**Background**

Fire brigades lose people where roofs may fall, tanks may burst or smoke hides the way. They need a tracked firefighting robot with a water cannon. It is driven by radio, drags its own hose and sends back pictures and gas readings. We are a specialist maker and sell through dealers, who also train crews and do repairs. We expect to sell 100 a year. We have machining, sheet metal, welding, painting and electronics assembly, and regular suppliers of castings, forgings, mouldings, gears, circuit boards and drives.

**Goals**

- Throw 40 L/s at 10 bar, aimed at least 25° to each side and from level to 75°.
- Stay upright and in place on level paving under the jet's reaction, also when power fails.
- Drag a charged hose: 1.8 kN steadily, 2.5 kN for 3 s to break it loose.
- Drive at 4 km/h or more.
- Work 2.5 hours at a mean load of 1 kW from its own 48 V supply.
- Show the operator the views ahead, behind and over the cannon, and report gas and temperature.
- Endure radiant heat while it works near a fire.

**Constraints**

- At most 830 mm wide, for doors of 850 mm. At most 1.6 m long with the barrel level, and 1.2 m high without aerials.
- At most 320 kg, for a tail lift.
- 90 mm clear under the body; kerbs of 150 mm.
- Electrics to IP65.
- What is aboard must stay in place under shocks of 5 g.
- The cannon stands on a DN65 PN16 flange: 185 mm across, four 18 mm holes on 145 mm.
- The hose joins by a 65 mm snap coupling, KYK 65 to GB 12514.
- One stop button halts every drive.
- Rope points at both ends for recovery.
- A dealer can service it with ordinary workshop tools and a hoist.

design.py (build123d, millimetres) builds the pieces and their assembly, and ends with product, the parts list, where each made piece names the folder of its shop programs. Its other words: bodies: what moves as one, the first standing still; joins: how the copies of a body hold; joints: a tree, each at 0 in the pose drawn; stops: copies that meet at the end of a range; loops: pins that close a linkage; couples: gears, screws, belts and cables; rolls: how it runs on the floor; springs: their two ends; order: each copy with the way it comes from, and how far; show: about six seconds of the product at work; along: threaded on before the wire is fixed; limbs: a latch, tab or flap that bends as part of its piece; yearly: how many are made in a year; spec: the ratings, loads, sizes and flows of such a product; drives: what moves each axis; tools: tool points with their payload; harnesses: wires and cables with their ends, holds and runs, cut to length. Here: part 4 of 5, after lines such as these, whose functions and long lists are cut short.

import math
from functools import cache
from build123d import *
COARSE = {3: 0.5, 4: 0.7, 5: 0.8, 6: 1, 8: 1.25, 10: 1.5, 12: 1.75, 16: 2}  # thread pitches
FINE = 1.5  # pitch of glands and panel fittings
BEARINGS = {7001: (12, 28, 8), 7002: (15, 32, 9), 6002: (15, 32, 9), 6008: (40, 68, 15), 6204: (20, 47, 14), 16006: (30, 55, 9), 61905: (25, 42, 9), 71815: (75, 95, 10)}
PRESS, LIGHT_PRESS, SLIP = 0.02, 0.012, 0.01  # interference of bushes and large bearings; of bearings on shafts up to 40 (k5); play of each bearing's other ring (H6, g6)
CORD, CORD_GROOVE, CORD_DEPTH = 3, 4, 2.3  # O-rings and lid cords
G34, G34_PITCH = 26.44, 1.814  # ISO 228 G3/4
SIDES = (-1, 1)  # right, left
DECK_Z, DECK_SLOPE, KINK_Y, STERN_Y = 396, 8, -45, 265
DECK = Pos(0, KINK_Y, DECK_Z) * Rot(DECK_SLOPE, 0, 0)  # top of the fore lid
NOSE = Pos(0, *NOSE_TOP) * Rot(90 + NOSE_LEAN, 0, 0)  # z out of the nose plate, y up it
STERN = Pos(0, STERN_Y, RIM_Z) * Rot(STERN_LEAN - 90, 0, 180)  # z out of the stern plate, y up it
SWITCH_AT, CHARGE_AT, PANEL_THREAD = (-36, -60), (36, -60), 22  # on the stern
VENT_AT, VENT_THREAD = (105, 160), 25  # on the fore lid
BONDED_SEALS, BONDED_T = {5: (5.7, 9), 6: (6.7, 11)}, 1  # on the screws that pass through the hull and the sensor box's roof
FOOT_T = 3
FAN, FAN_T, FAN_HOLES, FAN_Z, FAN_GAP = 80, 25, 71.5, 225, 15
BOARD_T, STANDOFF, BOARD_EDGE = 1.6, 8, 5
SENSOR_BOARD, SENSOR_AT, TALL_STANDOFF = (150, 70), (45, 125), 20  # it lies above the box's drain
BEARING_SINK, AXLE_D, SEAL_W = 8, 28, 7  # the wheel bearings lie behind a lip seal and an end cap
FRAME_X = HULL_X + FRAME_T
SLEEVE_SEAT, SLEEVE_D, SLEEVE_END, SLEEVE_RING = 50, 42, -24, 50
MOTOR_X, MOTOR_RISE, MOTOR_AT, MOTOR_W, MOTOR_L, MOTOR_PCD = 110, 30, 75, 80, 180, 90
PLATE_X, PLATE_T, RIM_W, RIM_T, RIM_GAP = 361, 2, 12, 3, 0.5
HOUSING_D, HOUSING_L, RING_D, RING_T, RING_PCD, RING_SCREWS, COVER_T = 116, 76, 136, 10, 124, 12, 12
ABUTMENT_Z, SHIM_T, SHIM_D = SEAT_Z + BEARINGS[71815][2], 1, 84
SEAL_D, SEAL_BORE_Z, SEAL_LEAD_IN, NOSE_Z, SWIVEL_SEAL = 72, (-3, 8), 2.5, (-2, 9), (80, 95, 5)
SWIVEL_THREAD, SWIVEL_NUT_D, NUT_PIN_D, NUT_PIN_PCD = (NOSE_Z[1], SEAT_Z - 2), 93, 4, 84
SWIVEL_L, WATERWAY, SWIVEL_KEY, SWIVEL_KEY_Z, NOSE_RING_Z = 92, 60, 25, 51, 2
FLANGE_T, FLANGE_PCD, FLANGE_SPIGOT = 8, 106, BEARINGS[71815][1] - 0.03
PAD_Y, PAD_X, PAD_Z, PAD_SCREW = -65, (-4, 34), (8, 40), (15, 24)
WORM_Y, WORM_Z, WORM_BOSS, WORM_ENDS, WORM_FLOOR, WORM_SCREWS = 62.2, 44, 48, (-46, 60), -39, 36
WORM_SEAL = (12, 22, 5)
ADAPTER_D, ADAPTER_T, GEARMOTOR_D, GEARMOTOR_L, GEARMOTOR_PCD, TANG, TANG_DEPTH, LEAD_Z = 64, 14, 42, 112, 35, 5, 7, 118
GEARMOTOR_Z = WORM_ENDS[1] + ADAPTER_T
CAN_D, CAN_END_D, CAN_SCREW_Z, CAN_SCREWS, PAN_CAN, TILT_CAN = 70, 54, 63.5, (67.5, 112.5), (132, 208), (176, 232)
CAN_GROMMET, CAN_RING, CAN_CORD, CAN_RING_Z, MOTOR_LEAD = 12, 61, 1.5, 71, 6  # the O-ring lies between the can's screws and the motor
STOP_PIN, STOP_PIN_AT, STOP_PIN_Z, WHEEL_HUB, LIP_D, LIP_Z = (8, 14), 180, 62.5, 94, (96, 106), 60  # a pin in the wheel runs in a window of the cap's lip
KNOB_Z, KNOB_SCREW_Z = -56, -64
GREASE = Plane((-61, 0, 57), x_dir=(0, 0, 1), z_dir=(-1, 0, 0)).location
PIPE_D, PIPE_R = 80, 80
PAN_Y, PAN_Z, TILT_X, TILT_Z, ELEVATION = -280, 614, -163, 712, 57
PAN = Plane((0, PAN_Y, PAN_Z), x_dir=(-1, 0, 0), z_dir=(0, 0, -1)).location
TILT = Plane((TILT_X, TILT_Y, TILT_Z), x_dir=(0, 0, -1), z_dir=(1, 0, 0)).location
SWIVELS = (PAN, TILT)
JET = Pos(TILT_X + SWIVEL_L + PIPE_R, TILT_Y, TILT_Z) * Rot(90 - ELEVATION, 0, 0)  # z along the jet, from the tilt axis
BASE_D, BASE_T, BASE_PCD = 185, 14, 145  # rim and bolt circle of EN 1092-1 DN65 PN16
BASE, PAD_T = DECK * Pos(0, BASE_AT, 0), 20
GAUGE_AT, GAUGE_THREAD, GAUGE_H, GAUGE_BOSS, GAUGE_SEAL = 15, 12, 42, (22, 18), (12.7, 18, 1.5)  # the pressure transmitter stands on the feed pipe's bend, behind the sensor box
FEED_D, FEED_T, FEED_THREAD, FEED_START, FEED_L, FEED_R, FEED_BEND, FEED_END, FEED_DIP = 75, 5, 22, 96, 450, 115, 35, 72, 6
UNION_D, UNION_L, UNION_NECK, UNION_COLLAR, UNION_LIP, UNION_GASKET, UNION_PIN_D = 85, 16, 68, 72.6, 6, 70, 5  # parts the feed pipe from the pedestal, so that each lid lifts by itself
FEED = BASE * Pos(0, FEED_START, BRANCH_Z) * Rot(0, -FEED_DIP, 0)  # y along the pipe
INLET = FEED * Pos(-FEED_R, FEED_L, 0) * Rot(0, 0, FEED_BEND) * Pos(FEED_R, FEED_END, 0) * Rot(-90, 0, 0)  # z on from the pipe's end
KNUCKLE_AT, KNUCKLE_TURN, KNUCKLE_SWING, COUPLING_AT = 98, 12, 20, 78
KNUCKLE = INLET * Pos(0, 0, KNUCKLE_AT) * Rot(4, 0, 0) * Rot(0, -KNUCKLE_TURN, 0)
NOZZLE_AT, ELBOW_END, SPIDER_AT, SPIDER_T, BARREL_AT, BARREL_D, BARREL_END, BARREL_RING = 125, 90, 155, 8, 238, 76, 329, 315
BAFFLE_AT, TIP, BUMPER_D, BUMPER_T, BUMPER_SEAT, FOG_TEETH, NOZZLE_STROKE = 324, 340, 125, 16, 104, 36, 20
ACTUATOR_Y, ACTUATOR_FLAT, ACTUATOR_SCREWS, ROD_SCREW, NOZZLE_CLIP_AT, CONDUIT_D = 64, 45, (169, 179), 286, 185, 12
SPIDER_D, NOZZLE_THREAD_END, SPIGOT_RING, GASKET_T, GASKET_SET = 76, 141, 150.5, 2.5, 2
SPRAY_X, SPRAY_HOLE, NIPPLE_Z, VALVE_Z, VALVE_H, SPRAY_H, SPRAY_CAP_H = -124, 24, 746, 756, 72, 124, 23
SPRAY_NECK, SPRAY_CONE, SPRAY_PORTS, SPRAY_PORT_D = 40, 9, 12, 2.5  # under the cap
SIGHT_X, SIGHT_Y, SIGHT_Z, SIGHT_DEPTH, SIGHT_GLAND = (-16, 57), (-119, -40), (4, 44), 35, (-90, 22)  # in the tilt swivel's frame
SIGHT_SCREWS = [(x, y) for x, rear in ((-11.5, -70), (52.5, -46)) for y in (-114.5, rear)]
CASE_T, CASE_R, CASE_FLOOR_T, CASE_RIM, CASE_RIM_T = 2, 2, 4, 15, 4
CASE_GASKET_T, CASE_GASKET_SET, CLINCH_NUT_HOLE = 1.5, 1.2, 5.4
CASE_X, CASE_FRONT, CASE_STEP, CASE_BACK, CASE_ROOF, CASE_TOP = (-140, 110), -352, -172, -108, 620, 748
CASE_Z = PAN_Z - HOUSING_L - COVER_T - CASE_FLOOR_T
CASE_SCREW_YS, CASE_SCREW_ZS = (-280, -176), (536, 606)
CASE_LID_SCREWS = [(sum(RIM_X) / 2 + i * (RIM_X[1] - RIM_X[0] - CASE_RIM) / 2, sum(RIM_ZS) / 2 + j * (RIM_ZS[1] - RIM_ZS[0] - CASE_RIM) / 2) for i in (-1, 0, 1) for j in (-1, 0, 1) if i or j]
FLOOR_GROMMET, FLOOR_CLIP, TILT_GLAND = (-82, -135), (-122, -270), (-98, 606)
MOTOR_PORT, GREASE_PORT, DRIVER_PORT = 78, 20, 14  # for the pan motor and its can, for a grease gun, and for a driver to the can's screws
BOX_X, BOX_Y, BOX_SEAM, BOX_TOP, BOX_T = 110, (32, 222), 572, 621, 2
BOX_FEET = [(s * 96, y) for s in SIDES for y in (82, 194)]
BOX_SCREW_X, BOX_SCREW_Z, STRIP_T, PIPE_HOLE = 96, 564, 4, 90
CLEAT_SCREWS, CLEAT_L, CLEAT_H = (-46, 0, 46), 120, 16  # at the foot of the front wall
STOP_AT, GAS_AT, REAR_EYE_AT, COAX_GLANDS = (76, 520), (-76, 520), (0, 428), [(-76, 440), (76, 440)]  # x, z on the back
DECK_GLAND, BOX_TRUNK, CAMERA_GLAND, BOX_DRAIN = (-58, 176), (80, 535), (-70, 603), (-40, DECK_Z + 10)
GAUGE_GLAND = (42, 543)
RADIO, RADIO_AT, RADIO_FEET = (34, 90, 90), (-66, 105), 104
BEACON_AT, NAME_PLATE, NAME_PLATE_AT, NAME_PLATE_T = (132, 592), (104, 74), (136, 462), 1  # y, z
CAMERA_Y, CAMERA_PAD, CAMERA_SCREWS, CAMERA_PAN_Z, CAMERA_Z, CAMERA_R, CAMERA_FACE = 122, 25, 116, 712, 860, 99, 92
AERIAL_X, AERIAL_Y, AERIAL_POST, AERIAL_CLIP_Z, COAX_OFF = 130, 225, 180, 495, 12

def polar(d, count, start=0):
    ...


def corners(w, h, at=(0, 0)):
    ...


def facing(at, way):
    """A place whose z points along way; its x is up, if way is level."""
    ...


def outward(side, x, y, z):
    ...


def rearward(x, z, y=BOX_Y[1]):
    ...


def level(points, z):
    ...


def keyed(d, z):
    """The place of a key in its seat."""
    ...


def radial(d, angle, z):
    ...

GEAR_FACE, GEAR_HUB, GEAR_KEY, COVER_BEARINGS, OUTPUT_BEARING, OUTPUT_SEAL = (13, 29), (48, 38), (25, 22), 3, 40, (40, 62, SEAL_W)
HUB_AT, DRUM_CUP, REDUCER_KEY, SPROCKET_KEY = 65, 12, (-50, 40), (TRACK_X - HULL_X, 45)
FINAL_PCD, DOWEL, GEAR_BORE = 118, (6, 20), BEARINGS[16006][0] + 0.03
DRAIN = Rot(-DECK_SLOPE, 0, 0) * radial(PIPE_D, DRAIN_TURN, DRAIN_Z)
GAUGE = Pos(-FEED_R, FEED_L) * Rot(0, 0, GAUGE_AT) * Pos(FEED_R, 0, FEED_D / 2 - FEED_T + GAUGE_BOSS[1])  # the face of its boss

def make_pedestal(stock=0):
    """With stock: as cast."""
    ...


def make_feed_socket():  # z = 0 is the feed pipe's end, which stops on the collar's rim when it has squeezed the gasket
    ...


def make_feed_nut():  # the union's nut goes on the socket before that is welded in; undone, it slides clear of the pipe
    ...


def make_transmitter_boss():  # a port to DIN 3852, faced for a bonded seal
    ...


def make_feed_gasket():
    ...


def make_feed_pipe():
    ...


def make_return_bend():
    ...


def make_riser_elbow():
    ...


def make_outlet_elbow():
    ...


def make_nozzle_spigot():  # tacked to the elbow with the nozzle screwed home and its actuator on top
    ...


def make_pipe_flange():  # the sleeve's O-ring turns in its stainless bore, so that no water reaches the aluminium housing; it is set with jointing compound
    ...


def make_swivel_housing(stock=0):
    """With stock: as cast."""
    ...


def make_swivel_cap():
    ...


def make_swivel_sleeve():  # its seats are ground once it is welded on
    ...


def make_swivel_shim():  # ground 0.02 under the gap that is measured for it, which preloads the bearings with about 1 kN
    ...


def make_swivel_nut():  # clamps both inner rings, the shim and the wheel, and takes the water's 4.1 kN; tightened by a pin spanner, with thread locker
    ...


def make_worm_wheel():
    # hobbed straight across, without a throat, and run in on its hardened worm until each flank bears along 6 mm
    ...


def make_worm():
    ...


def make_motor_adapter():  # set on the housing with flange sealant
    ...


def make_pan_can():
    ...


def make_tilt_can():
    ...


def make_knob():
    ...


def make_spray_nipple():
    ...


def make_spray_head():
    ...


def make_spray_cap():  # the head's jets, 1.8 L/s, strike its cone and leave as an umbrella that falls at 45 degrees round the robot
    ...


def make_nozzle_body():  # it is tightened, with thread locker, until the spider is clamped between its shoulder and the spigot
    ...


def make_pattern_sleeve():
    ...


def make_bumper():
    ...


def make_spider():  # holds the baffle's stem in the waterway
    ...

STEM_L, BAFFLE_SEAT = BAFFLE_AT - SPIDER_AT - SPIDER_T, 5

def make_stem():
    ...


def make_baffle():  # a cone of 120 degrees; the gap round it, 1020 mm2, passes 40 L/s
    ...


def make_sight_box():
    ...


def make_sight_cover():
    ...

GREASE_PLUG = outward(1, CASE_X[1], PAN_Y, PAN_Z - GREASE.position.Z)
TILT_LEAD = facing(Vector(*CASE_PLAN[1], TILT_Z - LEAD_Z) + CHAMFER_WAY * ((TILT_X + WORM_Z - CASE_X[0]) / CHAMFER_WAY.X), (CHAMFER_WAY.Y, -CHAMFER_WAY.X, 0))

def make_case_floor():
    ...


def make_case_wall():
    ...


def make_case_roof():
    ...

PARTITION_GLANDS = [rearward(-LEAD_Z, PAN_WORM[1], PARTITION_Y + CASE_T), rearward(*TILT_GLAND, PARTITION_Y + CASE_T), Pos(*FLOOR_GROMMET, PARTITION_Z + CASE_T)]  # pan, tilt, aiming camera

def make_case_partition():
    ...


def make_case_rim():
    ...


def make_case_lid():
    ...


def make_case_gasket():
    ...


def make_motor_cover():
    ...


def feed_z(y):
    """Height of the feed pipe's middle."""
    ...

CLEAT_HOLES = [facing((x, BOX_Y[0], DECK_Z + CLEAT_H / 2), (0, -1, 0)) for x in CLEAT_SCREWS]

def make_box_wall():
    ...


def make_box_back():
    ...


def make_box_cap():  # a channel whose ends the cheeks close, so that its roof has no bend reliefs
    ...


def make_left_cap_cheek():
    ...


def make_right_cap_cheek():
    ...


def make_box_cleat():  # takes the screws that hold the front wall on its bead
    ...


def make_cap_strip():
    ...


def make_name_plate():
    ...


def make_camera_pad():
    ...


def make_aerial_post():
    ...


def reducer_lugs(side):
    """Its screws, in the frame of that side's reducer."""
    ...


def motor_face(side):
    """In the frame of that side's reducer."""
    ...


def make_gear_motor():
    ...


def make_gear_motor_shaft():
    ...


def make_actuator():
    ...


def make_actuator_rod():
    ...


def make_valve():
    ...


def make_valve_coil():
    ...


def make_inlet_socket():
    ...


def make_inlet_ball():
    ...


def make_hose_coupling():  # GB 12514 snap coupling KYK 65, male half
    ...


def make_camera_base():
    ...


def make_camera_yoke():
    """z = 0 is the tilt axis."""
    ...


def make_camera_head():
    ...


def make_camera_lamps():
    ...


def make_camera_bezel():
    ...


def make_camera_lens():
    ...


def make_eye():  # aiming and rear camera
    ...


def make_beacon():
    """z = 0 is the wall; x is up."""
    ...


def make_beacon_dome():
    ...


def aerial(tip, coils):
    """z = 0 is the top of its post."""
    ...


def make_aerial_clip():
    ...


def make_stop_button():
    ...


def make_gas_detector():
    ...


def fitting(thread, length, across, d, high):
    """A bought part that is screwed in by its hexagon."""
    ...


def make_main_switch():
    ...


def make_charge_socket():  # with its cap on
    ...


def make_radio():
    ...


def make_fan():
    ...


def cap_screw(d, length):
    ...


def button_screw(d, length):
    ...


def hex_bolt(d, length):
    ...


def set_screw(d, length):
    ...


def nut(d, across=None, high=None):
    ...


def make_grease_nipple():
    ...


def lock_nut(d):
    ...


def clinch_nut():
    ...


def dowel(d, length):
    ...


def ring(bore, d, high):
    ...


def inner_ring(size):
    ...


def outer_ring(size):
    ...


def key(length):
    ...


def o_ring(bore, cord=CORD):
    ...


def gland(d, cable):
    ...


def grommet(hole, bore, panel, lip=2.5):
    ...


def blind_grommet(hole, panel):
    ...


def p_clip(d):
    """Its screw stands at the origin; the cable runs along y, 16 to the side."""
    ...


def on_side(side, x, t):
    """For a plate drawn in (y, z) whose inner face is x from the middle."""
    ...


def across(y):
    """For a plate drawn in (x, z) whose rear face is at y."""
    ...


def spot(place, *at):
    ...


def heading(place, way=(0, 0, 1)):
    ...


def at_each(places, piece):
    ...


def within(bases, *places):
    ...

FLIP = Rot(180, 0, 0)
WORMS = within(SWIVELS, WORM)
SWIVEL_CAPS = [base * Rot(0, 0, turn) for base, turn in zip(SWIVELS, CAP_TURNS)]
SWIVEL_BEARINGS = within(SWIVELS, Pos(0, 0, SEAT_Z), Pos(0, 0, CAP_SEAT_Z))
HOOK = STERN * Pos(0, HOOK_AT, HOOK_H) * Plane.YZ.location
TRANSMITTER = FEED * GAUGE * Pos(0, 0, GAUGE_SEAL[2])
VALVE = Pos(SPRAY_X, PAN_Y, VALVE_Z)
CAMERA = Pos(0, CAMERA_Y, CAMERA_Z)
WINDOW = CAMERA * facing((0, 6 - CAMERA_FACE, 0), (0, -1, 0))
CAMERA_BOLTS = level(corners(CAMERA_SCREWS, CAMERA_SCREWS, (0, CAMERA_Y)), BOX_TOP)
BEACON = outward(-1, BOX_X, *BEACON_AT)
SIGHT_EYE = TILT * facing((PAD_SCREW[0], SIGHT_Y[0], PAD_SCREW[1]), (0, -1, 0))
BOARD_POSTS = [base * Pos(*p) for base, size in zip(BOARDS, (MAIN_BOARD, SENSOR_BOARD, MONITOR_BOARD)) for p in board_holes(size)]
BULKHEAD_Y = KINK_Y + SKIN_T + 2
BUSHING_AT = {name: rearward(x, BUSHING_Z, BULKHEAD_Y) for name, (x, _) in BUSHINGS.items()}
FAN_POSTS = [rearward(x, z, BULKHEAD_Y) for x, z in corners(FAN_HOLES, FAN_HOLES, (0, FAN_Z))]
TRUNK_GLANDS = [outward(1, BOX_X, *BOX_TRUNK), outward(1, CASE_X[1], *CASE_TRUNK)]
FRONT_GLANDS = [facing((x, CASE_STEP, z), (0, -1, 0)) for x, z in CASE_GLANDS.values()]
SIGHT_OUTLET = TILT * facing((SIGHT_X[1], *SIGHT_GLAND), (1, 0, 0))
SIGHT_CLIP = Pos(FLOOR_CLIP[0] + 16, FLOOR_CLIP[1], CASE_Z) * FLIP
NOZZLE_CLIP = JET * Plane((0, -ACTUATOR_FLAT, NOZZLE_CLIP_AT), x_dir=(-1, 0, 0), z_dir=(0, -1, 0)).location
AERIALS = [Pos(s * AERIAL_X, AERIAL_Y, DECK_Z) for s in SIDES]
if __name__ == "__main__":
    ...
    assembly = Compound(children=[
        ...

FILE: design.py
        *at_each(BOARD_POSTS[8:], nut(3, 5.5, STANDOFF)),  # Case standoff
        *at_each(within(BOARD_POSTS[8:], Pos(0, 0, -CASE_T) * FLIP), button_screw(3, 5)),  # Standoff screw
        *at_each(within(BOARD_POSTS[:4], Pos(0, 0, STANDOFF + BOARD_T)) + within(BOARD_POSTS[4:8], Pos(0, 0, TALL_STANDOFF + BOARD_T)) + within(BOARD_POSTS[8:], Pos(0, 0, STANDOFF + BOARD_T)), cap_screw(3, 5)),  # Board screw
        rearward(0, FAN_Z, BULKHEAD_Y + FAN_GAP) * make_fan(),  # Fan-1
        *at_each(FAN_POSTS, ring(4.3, 8, FAN_GAP)),  # Fan spacer
        *at_each(within(FAN_POSTS, Pos(0, 0, FAN_GAP + FAN_T)), cap_screw(4, 45)),  # Fan screw
        STERN * Pos(*SWITCH_AT) * make_main_switch(),  # Main switch-1
        STERN * Pos(*CHARGE_AT) * make_charge_socket(),  # Charge socket-1
        BUSHING_AT["power"] * gland(25, 15.5),  # Power gland-1
        BUSHING_AT["signal"] * gland(20, 9),  # Signal gland-1
        *at_each([BUSHING_AT["switch"], BUSHING_AT["charge"]], gland(16, 7.5)),  # Gland M16
        *at_each([BUSHING_AT["trunk"], Pos(*DECK_GLAND, DECK_Z), *TRUNK_GLANDS], gland(16, 8.5)),  # Trunk gland
        *at_each([rearward(*CAMERA_GLAND), FRONT_GLANDS[0], SIGHT_OUTLET], gland(16, CONDUIT_D)),  # Conduit gland
        FRONT_GLANDS[1] * gland(12, 5),  # Valve gland-1
        *at_each(PARTITION_GLANDS[:2], gland(12, MOTOR_LEAD)),  # Motor gland
        PARTITION_GLANDS[2] * gland(12, 5),  # Sight gland-1
        *at_each([rearward(*p) for p in COAX_GLANDS], gland(12, 3)),  # Coax gland
        rearward(*GAUGE_GLAND) * gland(12, 3.5),  # Transmitter gland-1
        *at_each(within([*TRUNK_GLANDS, rearward(*CAMERA_GLAND), BEACON, rearward(*REAR_EYE_AT), FRONT_GLANDS[0]], Pos(0, 0, -BOX_T) * FLIP), lock_nut(16)),  # Lock nut M16
        *at_each(within([FRONT_GLANDS[1], *[rearward(*p) for p in (*COAX_GLANDS, BOX_DRAIN)], *PARTITION_GLANDS, rearward(*GAUGE_GLAND)], Pos(0, 0, -BOX_T) * FLIP), lock_nut(12)),  # Lock nut M12
        *at_each(within([rearward(*STOP_AT), rearward(*GAS_AT)], Pos(0, 0, -BOX_T) * FLIP), lock_nut(PANEL_THREAD)),  # Lock nut M22
        # Sensor box
        make_box_wall(),  # Box wall-1
        make_box_back(),  # Box back-1
        make_box_cap(),  # Box cap-1
        on_side(-1, BOX_X - BOX_T, BOX_T) * make_right_cap_cheek(),  # Right cap cheek-1
        on_side(1, BOX_X - BOX_T, BOX_T) * make_left_cap_cheek(),  # Left cap cheek-1
        *at_each([across(y) * Pos(0, BOX_SCREW_Z) for y in (BOX_Y[0] + BOX_T + STRIP_T, BOX_Y[1] - BOX_T)], make_cap_strip()),  # Cap strip
        *at_each([facing((s * BOX_SCREW_X, y, BOX_SCREW_Z), (0, e, 0)) for y, e in zip(BOX_Y, SIDES) for s in SIDES] + CLEAT_HOLES, button_screw(4, 6)),  # Box screw
        across(BOX_Y[0] + BOX_T + STRIP_T) * Pos(0, DECK_Z + CLEAT_H / 2) * make_box_cleat(),  # Box cleat-1
        *at_each(level(BOX_FEET, DECK_Z + BOX_T), cap_screw(6, 10)),  # Box foot screw
        on_side(-1, BOX_X, NAME_PLATE_T) * Pos(*NAME_PLATE_AT) * make_name_plate(),  # Name plate-1
        *at_each([rearward(0, feed_z(y), y - k * BOX_T) for k, y in enumerate(BOX_Y)], grommet(PIPE_HOLE, FEED_D - 2, BOX_T)),  # Pipe grommet
        rearward(*BOX_DRAIN) * fitting(12, 6, 17, 16, 10),  # Box breather-1
        rearward(*STOP_AT) * make_stop_button(),  # Stop button-1
        rearward(*GAS_AT) * make_gas_detector(),  # Gas detector-1
        *at_each([rearward(*REAR_EYE_AT), SIGHT_EYE], make_eye()),  # Small camera
        BEACON * make_beacon(),  # Beacon-1
        BEACON * make_beacon_dome(),  # Beacon dome-1
        Pos(*RADIO_AT, DECK_Z) * make_radio(),  # Radio-1
        *at_each([Pos(RADIO_AT[0], RADIO_AT[1] + s * RADIO_FEET / 2, DECK_Z + FOOT_T) for s in SIDES], cap_screw(4, 10)),  # Radio screw

        *at_each(AERIALS, make_aerial_post()),  # Aerial post
        *at_each(within(AERIALS, Pos(0, 0, AERIAL_CLIP_Z - DECK_Z)), make_aerial_clip()),  # Aerial clip
        AERIALS[0] * Pos(0, 0, AERIAL_POST) * aerial(548, [(42, 87), (315, 358)]),  # Video aerial-1
        AERIALS[1] * Pos(0, 0, AERIAL_POST) * aerial(695, [(42, 87), (400, 443)]),  # Data aerial-1
        Pos(0, CAMERA_Y, BOX_TOP) * make_camera_pad(),  # Camera pad-1
        Pos(0, CAMERA_Y, BOX_TOP + CAMERA_PAD) * make_camera_base(),  # Camera base-1
        CAMERA * make_camera_yoke(),  # Camera yoke-1
        CAMERA * make_camera_head(),  # Camera head-1
        WINDOW * make_camera_lamps(),  # Camera lamps-1
        WINDOW * make_camera_bezel(),  # Camera bezel-1
        WINDOW * make_camera_lens(),  # Camera lens-1
        *at_each(CAMERA_BOLTS, ring(*BONDED_SEALS[6], BONDED_T)),  # Bonded seal M6
        *at_each(within(CAMERA_BOLTS, Pos(0, 0, BONDED_T)), ring(6.4, 12, CAMERA_PAD - BONDED_T)),  # Camera spacer
        *at_each(within(CAMERA_BOLTS, Pos(0, 0, CAMERA_PAD + 8)), cap_screw(6, 45)),  # Camera screw
        *at_each(within(CAMERA_BOLTS, Pos(0, 0, -BOX_T) * FLIP), nut(6)),  # Camera nut
        # Waterway and swivels
        BASE * make_pedestal(),  # Pedestal-1
        BASE * DRAIN * fitting(12, 6, 14, 12, 20),  # Drain valve-1
        *at_each(within([BASE], *level(polar(BASE_PCD, 4, 45), BASE_T)), ring(17, 30, 3)),  # Base washer
        *at_each(within([BASE], *[p * Rot(0, 0, 30) for p in level(polar(BASE_PCD, 4, 45), BASE_T + 3)]), hex_bolt(16, 45)),  # Base bolt
        FEED * Rot(-90, 0, 0) * make_feed_socket(),  # Feed socket-1
        FEED * Rot(-90, 0, 0) * Pos(0, 0, -GASKET_SET) * make_feed_gasket(),  # Feed gasket-1
        FEED * Rot(-90, 0, 0) * make_feed_nut(),  # Feed nut-1
        FEED * make_feed_pipe(),  # Feed pipe-1
        FEED * GAUGE * make_transmitter_boss(),  # Transmitter boss-1
        FEED * GAUGE * ring(*GAUGE_SEAL),  # Bonded seal M12-1
        TRANSMITTER * fitting(GAUGE_THREAD, 12, 19, 18, GAUGE_H),  # Pressure transmitter-1
        INLET * make_inlet_socket(),  # Inlet socket-1
        KNUCKLE * make_inlet_ball(),  # Inlet ball-1
        KNUCKLE * Pos(0, 0, COUPLING_AT) * make_hose_coupling(),  # Hose coupling-1
        *at_each(SWIVELS, make_swivel_sleeve()),  # Swivel sleeve
        *at_each(SWIVELS, make_swivel_housing()),  # Swivel housing
        *at_each(SWIVEL_CAPS, make_swivel_cap()),  # Swivel cap
        *at_each(within(SWIVELS, GREASE), make_grease_nipple()),  # Grease nipple
        *at_each(SWIVELS, make_pipe_flange()),  # Pipe flange
        *at_each(SWIVELS, make_worm_wheel()),  # Worm wheel
        *at_each(within(SWIVELS, radial(LIP_D[1] - 1, STOP_PIN_AT, STOP_PIN_Z) * FLIP), dowel(*STOP_PIN)),  # Stop pin
        *at_each(within(SWIVELS, keyed(BEARINGS[71815][0], SWIVEL_KEY_Z)), key(SWIVEL_KEY)),  # Swivel key
        *at_each(SWIVEL_BEARINGS, inner_ring(71815)),  # Swivel bearing inner
        *at_each(SWIVEL_BEARINGS, outer_ring(71815)),  # Swivel bearing outer
        *at_each(within(SWIVELS, Pos(0, 0, ABUTMENT_Z)), make_swivel_shim()),  # Swivel shim
        *at_each(SWIVELS, make_swivel_nut()),  # Swivel nut
        *at_each(within(SWIVELS, Pos(0, 0, HOUSING_L + COVER_T) * FLIP), ring(SWIVEL_SEAL[0], SWIVEL_SEAL[1] + 2 * PRESS, SWIVEL_SEAL[2])),  # Swivel seal
        *at_each(within(SWIVELS, Pos(0, 0, NOSE_RING_Z)), o_ring(67)),  # Swivel O-ring
        *at_each(within([PAN], *level(polar(RING_PCD, RING_SCREWS), HOUSING_L + COVER_T + CASE_FLOOR_T)), cap_screw(5, 25)),  # Pan cap screw
        *at_each(within([TILT], *level(polar(RING_PCD, RING_SCREWS), HOUSING_L + COVER_T)), cap_screw(5, 20)),  # Tilt cap screw
        *at_each(within(SWIVELS, *[p * FLIP for p in level(polar(FLANGE_PCD, RING_SCREWS, 15), -FLANGE_T)]), hex_bolt(5, 16)),  # Flange bolt
        *at_each(WORMS, make_worm()),  # Worm
        *at_each(within(WORMS, Pos(0, 0, WORM_ENDS[0])), ring(*WORM_SEAL)),  # Worm seal
        *at_each(within(WORMS, Pos(0, 0, WORM_FLOOR)), inner_ring(7001)),  # Worm tail bearing inner
        *at_each(within(WORMS, Pos(0, 0, WORM_FLOOR)), outer_ring(7001)),  # Worm tail bearing outer
        *at_each(within(WORMS, Pos(0, 0, WORM_ENDS[1] - 7)), inner_ring(7002)),  # Worm head bearing inner
        *at_each(within(WORMS, Pos(0, 0, WORM_ENDS[1] - 7)), outer_ring(7002)),  # Worm head bearing outer
        *at_each(WORMS, make_motor_adapter()),  # Motor adapter
        *at_each(within(WORMS, Pos(0, 0, CAN_RING_Z)), o_ring(CAN_RING, CAN_CORD)),  # Can O-ring
        WORMS[0] * Pos(0, 0, GEARMOTOR_Z) * make_gear_motor(),  # Pan motor-1
        WORMS[1] * Pos(0, 0, GEARMOTOR_Z) * make_gear_motor(),  # Tilt motor-1
        WORMS[0] * Pos(0, 0, GEARMOTOR_Z) * make_gear_motor_shaft(),  # Pan motor shaft-1
        WORMS[1] * Pos(0, 0, GEARMOTOR_Z) * make_gear_motor_shaft(),  # Tilt motor shaft-1
        *at_each(within(WORMS, *[p * FLIP for p in level(polar(GEARMOTOR_PCD, 4), WORM_ENDS[1] + 7)]), cap_screw(4, 12)),  # Gear motor screw
        *at_each(within(WORMS, *level(corners(WORM_SCREWS, WORM_SCREWS), GEARMOTOR_Z - 7)), cap_screw(4, 14)),  # Adapter screw
        WORMS[0] * make_pan_can(),  # Pan can-1
        WORMS[1] * make_tilt_can(),  # Tilt can-1
        *at_each(within(WORMS, *[radial(CAN_D, a, CAN_SCREW_Z) for a in CAN_SCREWS]), button_screw(3, 8)),  # Can screw
        *at_each(within(WORMS, radial(CAN_D, 0, LEAD_Z) * FLIP), grommet(CAN_GROMMET, MOTOR_LEAD, 4, 1.2)),  # Can grommet
        WORMS[1] * Pos(0, 0, KNOB_Z) * FLIP * make_knob(),  # Knob-1
        WORMS[1] * radial(22, 0, KNOB_SCREW_Z) * set_screw(5, 6),  # Knob screw-1
        Pos(0, PAN_Y, PAN_Z + FLANGE_T) * make_riser_elbow(),  # Riser elbow-1
        Pos(TILT_X - FLANGE_T, PAN_Y, TILT_Z) * make_return_bend(),  # Return bend-1
        JET * make_outlet_elbow(),  # Outlet elbow-1
        Pos(SPRAY_X, PAN_Y, NIPPLE_Z) * make_spray_nipple(),  # Spray nipple-1
        VALVE * make_valve(),  # Spray valve-1
        VALVE * make_valve_coil(),  # Spray valve coil-1
        VALVE * Pos(0, 0, VALVE_H) * make_spray_head(),  # Spray head-1
        VALVE * Pos(0, 0, VALVE_H + SPRAY_H) * make_spray_cap(),  # Spray cap-1
        # Nozzle
        JET * make_nozzle_body(),  # Nozzle body-1
        JET * make_nozzle_spigot(),  # Nozzle spigot-1
        JET * Pos(0, 0, SPIGOT_RING) * o_ring(71),  # Spigot O-ring-1
        JET * Pos(0, 0, SPIDER_AT) * make_spider(),  # Spider-1
        JET * Pos(0, 0, SPIDER_AT + SPIDER_T) * make_stem(),  # Stem-1
        JET * Pos(0, 0, BAFFLE_AT) * make_baffle(),  # Baffle-1
        JET * Pos(0, 0, SPIDER_AT) * FLIP * cap_screw(8, 20),  # Stem screw-1
        JET * Pos(0, 0, BAFFLE_AT + BAFFLE_SEAT) * cap_screw(8, 16),  # Baffle screw-1
        JET * Pos(0, 0, BARREL_RING) * o_ring(70),  # Nozzle O-ring-1
        JET * make_pattern_sleeve(),  # Pattern sleeve-1
        JET * Pos(0, 0, TIP - BUMPER_T) * make_bumper(),  # Bumper-1
        JET * make_actuator(),  # Nozzle actuator-1
        JET * make_actuator_rod(),  # Nozzle actuator rod-1
        *at_each([JET * facing((0, ACTUATOR_FLAT + 4, z), (0, 1, 0)) for z in ACTUATOR_SCREWS], cap_screw(4, 10)),  # Actuator screw
        JET * facing((0, ACTUATOR_Y + 5, ROD_SCREW), (0, 1, 0)) * cap_screw(4, 30),  # Rod screw-1
        # Covers of the turning body
        make_case_floor(),  # Case floor-1
        make_case_wall(),  # Case wall-1
        make_case_roof(),  # Case roof-1
        make_case_partition(),  # Case partition-1
        across(CASE_BACK) * make_case_rim(),  # Case rim-1
        *at_each([facing((CASE_X[0] + CASE_T, y, CASE_SCREW_ZS[1]), (1, 0, 0)) for y in CASE_SCREW_YS], clinch_nut()),  # Case nut
        across(CASE_BACK + CASE_GASKET_SET) * make_case_gasket(),  # Case gasket-1
        across(CASE_BACK + CASE_GASKET_SET + CASE_T) * make_case_lid(),  # Case lid-1
        on_side(-1, -CASE_X[0], CASE_T) * make_motor_cover(),  # Motor cover-1
        *at_each([outward(-1, CASE_T - CASE_X[0], y, z) for y in CASE_SCREW_YS for z in CASE_SCREW_ZS], button_screw(4, 8)),  # Case screw
        *at_each([outward(1, CASE_X[1], y, CASE_SCREW_ZS[0]) for y in CASE_SCREW_YS] + [rearward(x, z, CASE_BACK + CASE_GASKET_SET + CASE_T) for x, z in CASE_LID_SCREWS], button_screw(4, 8)),  # Case screw
        Pos(*FLOOR_GROMMET, CASE_Z) * grommet(14, 9, CASE_FLOOR_T, 1.2),  # Floor grommet-1
        TILT_LEAD * FLIP * grommet(14, 9, CASE_T),  # Wall grommet-1
        GREASE_PLUG * FLIP * blind_grommet(GREASE_PORT, CASE_T),  # Grease plug-1
        TILT * make_sight_box(),  # Sight box-1
        TILT * Pos(0, 0, SIGHT_Z[0] - CASE_T) * make_sight_cover(),  # Sight cover-1
        TILT * facing((PAD_SCREW[0], PAD_Y - 6, PAD_SCREW[1]), (0, -1, 0)) * cap_screw(6, 16),  # Sight box screw-1
        *at_each([TILT * p * FLIP for p in level(SIGHT_SCREWS, SIGHT_Z[0] - CASE_T)], button_screw(3, 8)),  # Sight cover screw
        *at_each([SIGHT_CLIP, NOZZLE_CLIP], p_clip(CONDUIT_D)),  # Conduit clip
        *at_each(within([SIGHT_CLIP, NOZZLE_CLIP], Pos(0, 0, 2)), button_screw(4, 8)),  # Clip screw
    ])


# Pieces
STAINLESS, STEEL, ALLOY = "stainless steel 304", "structural steel S355", "aluminium 6061-T6"
RED, BLACK, ANODISED, BRUSHED, WHITE = "#c4200f paint", "black paint", "black anodised", "stainless steel", "white paint"
COATS = {RED: {"kind": "paint", "um": 60}, BLACK: {"kind": "paint", "um": 60}, ANODISED: {"kind": "anodise", "um": 15}, BRUSHED: {"kind": "passivate"}, "zinc steel": {"kind": "zinc", "um": 8}}


def made(material, finish, *names):
    return {name: {"folder": name.lower().replace(" ", "_"), "material": material, "finish": finish} for name in names}


def thread(male, d, pitch, z0, z1, place=Pos()):
    return {"male": male, "d": d, "pitch": pitch, "from": spot(place, 0, 0, z0), "to": spot(place, 0, 0, z1)}


def tapped(d, depth, places, pitch=FINE):
    return [thread(False, d, pitch, 0, -depth, place) for place in places]


def studded_end(d, length, relief=2.5, pitch=FINE):
    return [thread(True, d, pitch, -relief, -length)]


def bought(name, material, finish, grams, threads=()):
    return {"bought": name, "material": material, "finish": finish, "grams": grams, **({"threads": list(threads)} if threads else {})}


def parts(name, material, **pieces):
    """The pieces of one bought unit: finish, grams and threads of each."""
    return {piece.replace("_", " "): bought(name, material, *rest) for piece, rest in pieces.items()}


REDUCER_THREADS = [tapped(6, 14, reducer_lugs(s), COARSE[6]) + tapped(5, 13, within([motor_face(s)], *level(polar(MOTOR_PCD, 4, 45), 0)), COARSE[5]) for s in SIDES]
GEARMOTOR_THREADS = tapped(4, 8, [p * FLIP for p in level(polar(GEARMOTOR_PCD, 4), 0)], COARSE[4])
FASTENERS = {  # all are set in thread sealant, which locks them and closes the tapped holes that go through hull and lids
    "Lid screw": "ISO7380 M8x16", "Hook wave washer": "DIN137 M10", "Hook bolt": "ISO4017 M10x35", "Hook nut": "ISO7040 M10", "Frame screw": "ISO4762 M8x20", "Axle screw": "ISO4762 M8x20",
    "Slide bolt": "ISO4017 M10x30", "Tension bolt": "ISO4017 M10x55", "Tension nut": "ISO4032 M10", "Drive motor screw": "ISO4762 M5x20",
    "Keeper screw": "ISO7380 M3x5", "Standoff screw": "ISO7380 M3x5", "Final drive screw": "ISO4762 M8x50", "Final drive bolt": "ISO4762 M8x55", "Final drive nut": "ISO4032 M8",
    "Reducer screw": "ISO4762 M6x20", "End bolt": "ISO4017 M10x25", "Floor screw": "ISO4762 M5x10", "Side screw": "ISO4762 M5x14", "Earth screw": "ISO4762 M5x16",
    "Earth nut": "ISO4032 M5", "Shelf screw": "ISO4762 M4x10", "Unit screw": "ISO4762 M4x8", "Board screw": "ISO4762 M3x5", "Fan screw": "ISO4762 M4x45", "Box screw": "ISO7380 M4x6",
    "Box foot screw": "ISO4762 M6x10", "Radio screw": "ISO4762 M4x10", "Camera screw": "ISO4762 M6x45", "Camera nut": "ISO4032 M6", "Base washer": "ISO7089 M16",
    "Base bolt": "ISO4017 M16x45", "Pan cap screw": "ISO4762 M5x25", "Tilt cap screw": "ISO4762 M5x20", "Gear motor screw": "ISO4762 M4x12", "Adapter screw": "ISO4762 M4x14",
    "Can screw": "ISO7380 M3x8", "Knob screw": "ISO4026 M5x6", "Stem screw": "ISO4762 M8x20", "Baffle screw": "ISO4762 M8x16", "Actuator screw": "ISO4762 M4x10",
    "Rod screw": "ISO4762 M4x30", "Case screw": "ISO7380 M4x8", "Sight box screw": "ISO4762 M6x16", "Sight cover screw": "ISO7380 M3x8", "Clip screw": "ISO7380 M4x8"}
BEARING_KINDS = [  # the swivels' take the water's thrust, 4.1 kN at 10 bar, and the worms' 1.8 kN
    *[(name, "ball bearing", size, "-2RS", "bearing steel", grams) for name, size, grams in (("Wheel", 6204, 106), ("Output", 6008, 190), ("Pinion", 61905, 45))],
    *[(name, "ball bearing", size, "", "bearing steel", grams) for name, size, grams in (("Gear", 16006, 85), ("Pinion end", 6002, 30))],
    *[(name, "angular contact ball bearing", size, " AC-2RS", "stainless steel", grams) for name, size, grams in (("Swivel", 71815, 150), ("Worm tail", 7001, 21), ("Worm head", 7002, 30))]]
pieces = {
    **made(STAINLESS, BRUSHED, "Belly", "Hull side", "Stern", "Bulkhead", "Floor rail", "Fore frame", "Aft frame", "Fore lid", "Aft lid", "Monitor pad", "Tow stud", "Tow pin", "Hook lug", "Hook",
           "Side plate", "Plate rim", "Plate rib", "Plate cap", "Output sleeve", "End washer", "Shelf rail", "Box wall", "Box back", "Box cap", "Cap strip", "Box cleat", "Name plate", "Aerial post", "Swivel sleeve", "Swivel shim", "Spider", "Stem",
           "Right cap cheek", "Left cap cheek"),
    **made(STAINLESS, RED, "Pedestal", "Feed socket", "Feed pipe", "Transmitter boss", "Pipe flange", "Riser elbow", "Return bend", "Outlet elbow", "Nozzle spigot", "Spray nipple", "Case floor", "Case wall", "Case roof", "Case partition", "Case rim", "Case lid", "Motor cover"),
    **made(STEEL, BLACK, "Track frame", "Rocker", "Rocker boss", "Idler slide", "Damper post", "Tension post", "Plate post", "Wheel axle", "Roller axle"),
    **made(STAINLESS, BLACK, "Pivot pin"),
    **made("alloy steel 42CrMo4", BLACK, "Idler axle"),
    **made("alloy steel 42CrMo4", "zinc steel", "Drive shaft"),
    **made("case-hardening steel 16MnCr5", "steel", "Worm", "Final pinion", "Final gear"),
    "Hook keeper": {"folder": "hook_keeper", "material": "stainless spring steel 301", "finish": BRUSHED, "flexible": True},
    **made("wear steel 450 HB", BLACK, "Sprocket"),
    **made("phosphor bronze", "bronze", "Worm wheel"),
    **made("brass C360", "brass", "Swivel nut"),
    **made("brass C360", RED, "Feed nut"),
    **made("aluminium A356", RED, "Swivel housing"),
    **made(ALLOY, RED, "Swivel cap", "Sight box", "Sight cover", "Bumper"),
    **made(ALLOY, ANODISED, "Wheel hub", "Idler", "Final drive case", "Final drive cover", "Drum", "Motor adapter", "Pan can", "Tilt can", "Knob", "Spray head", "Spray cap", "Nozzle body", "Pattern sleeve", "Baffle"),
    **made(ALLOY, "aluminium", "Electronics plate", "Bearing spacer"),
    **made("rubber CR", "black rubber", "Tyre", "Camera pad"),
    **made("rubber EPDM", "black rubber", "Feed gasket", "Case gasket"),
    **made("FR4", "green", "Main board", "Sensor board", "Monitor board"),
    **{name: {"bought": size, "finish": BRUSHED} for name, size in FASTENERS.items()},
    "Case nut": {"bought": "CLINCH M4", "material": "hardened stainless steel A286", "finish": BRUSHED},  # the kind for stainless sheet
    "Flange bolt": {"bought": "ISO4017 M5x16", "finish": RED},
    **{f"{name} bearing {which}": bought(f"{kind} {size}{suffix}, {' x '.join(map(str, BEARINGS[size]))}", material, "steel", round(grams * share))
       for name, kind, size, suffix, material, grams in BEARING_KINDS for which, share in (("inner", 0.4), ("outer", 0.6))},
    **{f"{name} O-ring": {"bought": f"ORING {bore}x{CORD}"} for name, bore in (("Swivel", 67), ("Spigot", 71), ("Nozzle", 70), ("Sleeve", SLEEVE_RING))},
    "Can O-ring": {"bought": f"ORING {CAN_RING}x{CAN_CORD}"},
    **{f"Bonded seal M{d}": bought(f"bonded seal M{d}, {bore} x {rim} x {BONDED_T}, nitrile", "stainless steel", BRUSHED, 0.3) for d, (bore, rim) in BONDED_SEALS.items()},
    "Slide washer": bought("heavy washer DIN 7349 10.5 x 25 x 4", "stainless steel", BRUSHED, 12),
    "Bonded seal M12": bought(f"bonded seal M12, {' x '.join(map(str, GAUGE_SEAL))}, nitrile", "stainless steel", BRUSHED, 1.4),
    "Case standoff": bought("brass board pillar M3 x 8, tapped through", "brass", "nickel-plated", 1.3, [thread(False, 3, COARSE[3], STANDOFF, 0)]),
    "Fore lid seal": bought("O-ring cord 3 mm NBR, joined to a ring of 1353", "rubber NBR", "black rubber", 12),
    "Aft lid seal": bought("O-ring cord 3 mm NBR, joined to a ring of 1061", "rubber NBR", "black rubber", 9),
    "Rocker bush": bought("self-lubricating bush 20 x 26 x 30, solid bronze with graphite plugs", "bronze", "bronze", 50),
    **{f"{name} circlip": bought(f"external circlip DIN 471 for a {d} mm shaft", "spring steel", "blackened steel", grams) for name, d, grams in (("Pivot", 20, 1.3), ("Wheel", 20, 1.3))},
    **{name: bought(f"parallel key DIN6885 A 8 x 7 x {length}, steel C45", "steel C45", "steel", round(0.42 * length)) for name, length in (("Reducer key", REDUCER_KEY[1]), ("Gear key", GEAR_KEY[1]), ("Sprocket key", SPROCKET_KEY[1]), ("Swivel key", SWIVEL_KEY))},
    **{f"{name} seal": bought(f"double-lip oil seal TC {' x '.join(map(str, size))}, NBR", "rubber NBR", "black rubber", grams)
       for name, size, grams in (("Shaft", OUTPUT_SEAL, 22), ("Wheel", (AXLE_D, BEARINGS[6204][1], SEAL_W), 13), ("Worm", WORM_SEAL, 2.5), ("Swivel", SWIVEL_SEAL, 16))},
    "Wheel end cap": bought("sealing end cap EC 47 x 7, NBR on a steel cup", "rubber NBR", "black rubber", 12),
    **{name: bought(f"dowel pin {d} m6 x {length}, hardened, ISO 8734", "steel", "steel", grams) for name, (d, length), grams in (("Final drive dowel", DOWEL, 4.4), ("Stop pin", STOP_PIN, 5.5))},
    "Battery vent": bought("battery relief vent M25 x 1.5 with flame arrester, opens at 0.1 bar, IP68", "stainless steel", BRUSHED, 85, studded_end(VENT_THREAD, 10, 0)),
    "Box breather": bought("enclosure breather and drain M12 x 1.5, IP66", "stainless steel", BRUSHED, 16, studded_end(12, 6, 0)),
    "Drain valve": bought("automatic ball drip M12 x 1.5, 1.6 MPa, opens under 0.3 bar", "stainless steel", BRUSHED, 20, studded_end(12, 6, 0)),
    "Pressure transmitter": bought("pressure transmitter 0 to 2.5 MPa, 24 V, 4 to 20 mA, M12 x 1.5, IP68", "stainless steel", BRUSHED, 60, studded_end(GAUGE_THREAD, 12, 0)),
    **parts("coil-over shock absorber (oil damper), 110 between eyes, stroke 15, spring 50 N/mm preloaded by 8, in front stroke 5 and 112 N/mm preloaded by 10, of 54SiCr6 wire, shot peened and preset", "steel",
            Damper_tube=(BLACK, 110), Damper_rod=("chrome", 95), Front_damper_rod=("chrome", 116), Spring=(BLACK, 88), Front_spring=(BLACK, 114)),
    "Damper screw": bought("shoulder screw 10 x 16, M8, ISO 7379, 12.9", "steel", "blackened steel", 24, studded_end(8, 13, 0, COARSE[8])),
    "Track": bought("endless rubber track belt 150 x 60 x 38, flame retardant, steel cords", "rubber", "black rubber", 7500),
    **parts("right-angle gearbox (hypoid reducer) 10:1, 60 N m, hollow shaft 25", "steel and aluminium", Right_reducer=("grey paint", 2400, REDUCER_THREADS[0]), Left_reducer=("grey paint", 2400, REDUCER_THREADS[1]),
            Reducer_output=("steel", 480), Reducer_input=("steel", 270)),
    **parts("brushless servo motor 48 V 1.5 kW, 4000 rpm, 3.6 N m at 36 A, with encoder and spring brake of 5 N m", "steel and aluminium", Drive_motor=(BLACK, 4300), Drive_motor_shaft=("steel", 300)),
    "Battery": bought("lithium battery pack 48 V 60 Ah in a steel case, with BMS protection, thermistors and a fused charge port", "steel and lithium cells", "dark blue paint", 22900),
    "Servo drive": bought("brushless servo drive 48 V, 40 A, 80 A peak, CAN, with brake output and a 24 V safe torque off input", "aluminium", "dark grey paint", 650),
    "Converter": bought("DC/DC converter 48 V to 24 V 20 A, potted, current limited", "aluminium", "aluminium", 420),
    "Contactor": bought("sealed DC contactor 150 A, coil 24 V 4 W, with auxiliary contact", "plastic and copper", "black plastic", 260),
    "Fuse box": bought("fuse box 58 V with minus bar, fuses 80 A, 10 A and 3 A", "plastic and copper", "black plastic", 190),
    **{name: bought(f"brass board pillar M3 x {high} with a 6 mm stud", "brass", "nickel-plated", grams, [thread(True, 3, COARSE[3], 0, -6), thread(False, 3, COARSE[3], high, high - 6)])
       for name, high, grams in (("Standoff", STANDOFF, 1.7), ("Tall standoff", TALL_STANDOFF, 4.4))},
    "Fan": bought("fan 80 x 25, 24 V 2 W", "plastic", "black plastic", 85),
    "Grease nipple": bought("stainless lubricating nipple H1 M6", "stainless steel", BRUSHED, 3, studded_end(6, 6, 0, COARSE[6])),
    "Fan spacer": bought("aluminium spacer 4.3 x 8 x 15", "aluminium", "aluminium", 1.5),
    "Camera spacer": bought("spacer sleeve 6.4 x 12 x 24, stainless", "stainless steel", BRUSHED, 16),
    "Main switch": bought("sealed rotary switch 60 V 16 A, M22", "brass and plastic", "black plastic", 90, studded_end(PANEL_THREAD, 10, 0)),
    "Charge socket": bought("charging socket 60 V 15 A with cap, M22, IP68", "brass", "nickel-plated", 70, studded_end(PANEL_THREAD, 10, 0)),
    **{name: bought(f"nickel-plated cable gland M{d} x 1.5 for {cables} mm, IP68", "brass", "nickel-plated", grams, studded_end(d, 6, 0))
       for name, d, cables, grams in (("Power gland", 25, "four wires of 6", 60), ("Signal gland", 20, "two cables of 5", 38),
                                      ("Gland M16", 16, "a cable of 5 to 9", 25), ("Trunk gland", 16, "a cable of 6 to 10", 25), ("Conduit gland", 16, "a conduit of 12", 27),
                                      *[(f"{use} gland", 12, "a cable of 3 to 6.5", 14) for use in ("Valve", "Motor", "Sight", "Transmitter")], ("Coax gland", 12, "a cable of 2 to 4", 14))},
    **{f"Lock nut M{d}": bought(f"brass lock nut M{d} x 1.5", "brass", "nickel-plated", grams, [thread(False, d, FINE, 3, 0)]) for d, grams in ((12, 2), (16, 2.7), (PANEL_THREAD, 5))},
    "Pipe grommet": bought("rubber grommet for a 90 mm hole, 90 x 73, 2 mm panel", "rubber EPDM", "black rubber", 18),
    "Floor grommet": bought("rubber grommet for a 14 mm hole, 14 x 9, 4 mm panel", "rubber EPDM", "black rubber", 1.4),
    "Wall grommet": bought("rubber grommet for a 14 mm hole, 14 x 9, 2 mm panel", "rubber EPDM", "black rubber", 1.3),
    "Grease plug": bought("blind rubber grommet for a 20 mm hole, 2 mm panel", "rubber EPDM", "black rubber", 2),
    "Can grommet": bought("sealing grommet IP67 for a 12 mm hole and a cable of 5 to 7, 4 mm panel", "rubber EPDM", "black rubber", 1.2),
    "Conduit clip": bought(f"P-clip {CONDUIT_D} mm, band 12 wide, rubber-lined steel, M4", "steel", "black rubber", 7),
    "Aerial clip": bought("cable clip for a 16 mm post and a 3 mm cable, nylon", "PA6", "black plastic", 3),
    "Stop button": bought("emergency stop button 22 mm, 40 mm head, twist release, 1 NC, sealed", "plastic", "red plastic", 60, studded_end(PANEL_THREAD, 10, 0)),
    "Gas detector": bought("gas and temperature sensor head O2, CO, H2S, CH4, 24 V 2 W, RS-485", "stainless steel", BRUSHED, 260, studded_end(PANEL_THREAD, 10, 0)),
    "Small camera": bought("flush video camera M16, 24 V 1 W, IP68", "stainless steel", "chrome", 35, studded_end(16, 10, 0)),
    **parts("alarm beacon 24 V 2 W, stainless, side entry M16", "stainless steel", Beacon=(BRUSHED, 290, studded_end(16, 10, 0)), Beacon_dome=("#b01818 plastic", 25)),
    "Radio": bought("data and video radio 24 V 15 W, RS-485, three video inputs", "aluminium", "dark grey paint", 380),
    "Video aerial": bought("whip aerial 580 MHz, 550 long, M8 stud", "stainless steel", "black plastic", 70, studded_end(8, 10, 0, COARSE[8])),
    "Data aerial": bought("whip aerial 433 MHz, 700 long, M8 stud", "stainless steel", "black plastic", 80, studded_end(8, 10, 0, COARSE[8])),
    **parts("vehicle pan-tilt camera 24 V 35 W, RS-485, with infrared lamps, stepper motors, worm drives and slip ring", "aluminium", Camera_base=(WHITE, 1700), Camera_yoke=(WHITE, 1900), Camera_head=(WHITE, 2300),
            Camera_lamps=("chrome", 60), Camera_bezel=("light grey plastic", 20), Camera_lens=("black plastic", 20)),
    **parts("knuckle swivel inlet DN65, 1.6 MPa, M75 x 2", "aluminium", Inlet_socket=(ANODISED, 1500, [thread(False, FEED_D, 2, 2 - FEED_THREAD, 0)]), Inlet_ball=(ANODISED, 900, [thread(True, FEED_D, 2, COUPLING_AT, COUPLING_AT + 18)])),
    "Hose coupling": bought("fire hose snap coupling KYK 65, GB 12514, M75 x 2", "aluminium", "aluminium", 720, [thread(False, FEED_D, 2, 0, 19)]),
    **parts("planetary gear motor 42 mm, 24 V, 200 rpm, 2.3 N m at 3.2 A, multi-turn absolute encoder on RS-485", "steel", Pan_motor=("steel", 620, GEARMOTOR_THREADS), Pan_motor_shaft=("steel", 12)),
    **parts("planetary gear motor 42 mm, 24 V, 85 rpm, 4.2 N m at 2.6 A, multi-turn absolute encoder on RS-485", "steel", Tilt_motor=("steel", 680, GEARMOTOR_THREADS), Tilt_motor_shaft=("steel", 12)),
    **parts("brass solenoid valve 2/2, G3/4, 1.6 MPa, 24 V 10 W", "brass", Spray_valve=("brass", 680, tapped(G34, 15, [Pos(0, 0, VALVE_H), FLIP], G34_PITCH)), Spray_valve_coil=("black plastic", 210)),
    **parts("electric linear actuator 24 V, 400 N, 5 mm/s, stroke 20, with end switches", "aluminium", Nozzle_actuator=(ANODISED, 190), Nozzle_actuator_rod=(ANODISED, 35)),
}
PLANNED_THREADS = {  # of made pieces; those at the inlet and the spray valve are made up with pipe sealant
    "Plate post": tapped(10, 20, [Pos(0, 0, PLATE_X - FRAME_X)]),
    "Plate cap": studded_end(10, 18),
    "Spray nipple": [thread(True, G34, G34_PITCH, 13.15, 24)],
    "Feed nut": [thread(False, FEED_D, 2, 0, UNION_L)],
    "Swivel sleeve": [thread(True, BEARINGS[71815][0], FINE, *SWIVEL_THREAD[::-1])],
    "Swivel nut": [thread(False, BEARINGS[71815][0], FINE, *SWIVEL_THREAD)],
    "Feed pipe": [thread(True, FEED_D, 2, FEED_THREAD, 0, Rot(-90, 0, 0)), thread(True, FEED_D, 2, -FEED_THREAD, 0, FEED.inverse() * INLET)],
    "Nozzle spigot": [thread(True, PIPE_D, 2, NOZZLE_AT - 3, NOZZLE_THREAD_END)],
    "Nozzle body": [thread(False, PIPE_D, 2, NOZZLE_AT, NOZZLE_THREAD_END)],
    "Spray head": [thread(True, 30, FINE, 2.5, 9, Pos(0, 0, SPRAY_H + SPRAY_CONE)), thread(True, G34, G34_PITCH, -3.15, -14)],
    "Spray cap": [thread(False, 30, FINE, SPRAY_CONE, 16)],
}
for name, threads in PLANNED_THREADS.items():
    pieces[name]["threads"] = threads


def copies(name, count, group=0):
    """The names of count copies; group counts such sets from 0."""
    return [f"{name}-{group * count + k + 1}" for k in range(count)]


def put(names, way=(0, 0, 1), travel=60, **more):
    return {"put": [names] if isinstance(names, str) else names, "from": list(way), "travel": travel, **more}


def singly(names, way=(0, 0, 1), travel=60):
    return [put(name, way, travel) for name in names]


def group(name, first, *steps):
    return {"group": name, "steps": [{"put": [first] if isinstance(first, str) else first}, *steps]}


def rings(name, n):
    return [f"{name} bearing inner-{n}", f"{name} bearing outer-{n}"]


def back(way):
    return [-v for v in way]


def hinge(name, on, at, axis, moves=None, **more):
    joints.append({"name": name, "type": "hinge", "on": on, "moves": moves or name, "at": list(at), "axis": list(axis), **more})


def join(kind, first, *others):
    joins.extend([first, other, kind] for other in others)


ACROSS, AFTWARD, FORWARD, UPWARD, DOWNWARD, DECK_UP, ALONG_JET = (1, 0, 0), (0, 1, 0), (0, -1, 0), (0, 0, 1), (0, 0, -1), heading(DECK), heading(JET)
UP_FEED = heading(FEED, AFTWARD)
bodies, joints, joins, couples, loops, stops, springs, drives = {"hull": ["Belly-1"]}, [], [], [], [], [], [], []

# The hull is TIG welded
for side in copies("Hull side", 2):
    join("weld", side, "Belly-1", "Stern-1", "Bulkhead-1", "Fore frame-1", "Aft frame-1")

join("weld", "Belly-1", "Stern-1", "Bulkhead-1", "Fore frame-1", *copies("Floor rail", 4), *copies("Tow stud", 2))
join("weld", "Stern-1", "Aft frame-1", *copies("Hook lug", 2))
join("weld", "Aft frame-1", "Fore frame-1", "Bulkhead-1")
join("weld", "Fore lid-1", "Monitor pad-1")
join("weld", "Aft lid-1", "Box cleat-1", *copies("Aerial post", 2))
for n in (1, 2):
    join("weld", f"Tow pin-{n}", f"Tow stud-{n}")
order = [
    {"put": ["Belly-1"]}, put(copies("Floor rail", 4)), put("Bulkhead-1"), put("Hull side-1", back(ACROSS)), put("Hull side-2", ACROSS), put("Stern-1", AFTWARD, 250),
    put(copies("Hook lug", 2), heading(STERN)), put("Aft frame-1"), put("Fore frame-1", DECK_UP),
    *[step for n in (1, 2) for step in (group(f"tow stud {n}", f"Tow stud-{n}", put(f"Tow pin-{n}", travel=70)), put(f"@tow stud {n}", heading(NOSE)))],
    group("hook", "Hook-1", put("Hook keeper-1", heading(HOOK)), put(copies("Keeper screw", 2), back(heading(STERN)))),
    put("@hook", heading(STERN)), put("Hook wave washer-1", heading(STERN)), put("Hook bolt-1", heading(HOOK)), put("Hook nut-1", back(heading(HOOK)))]
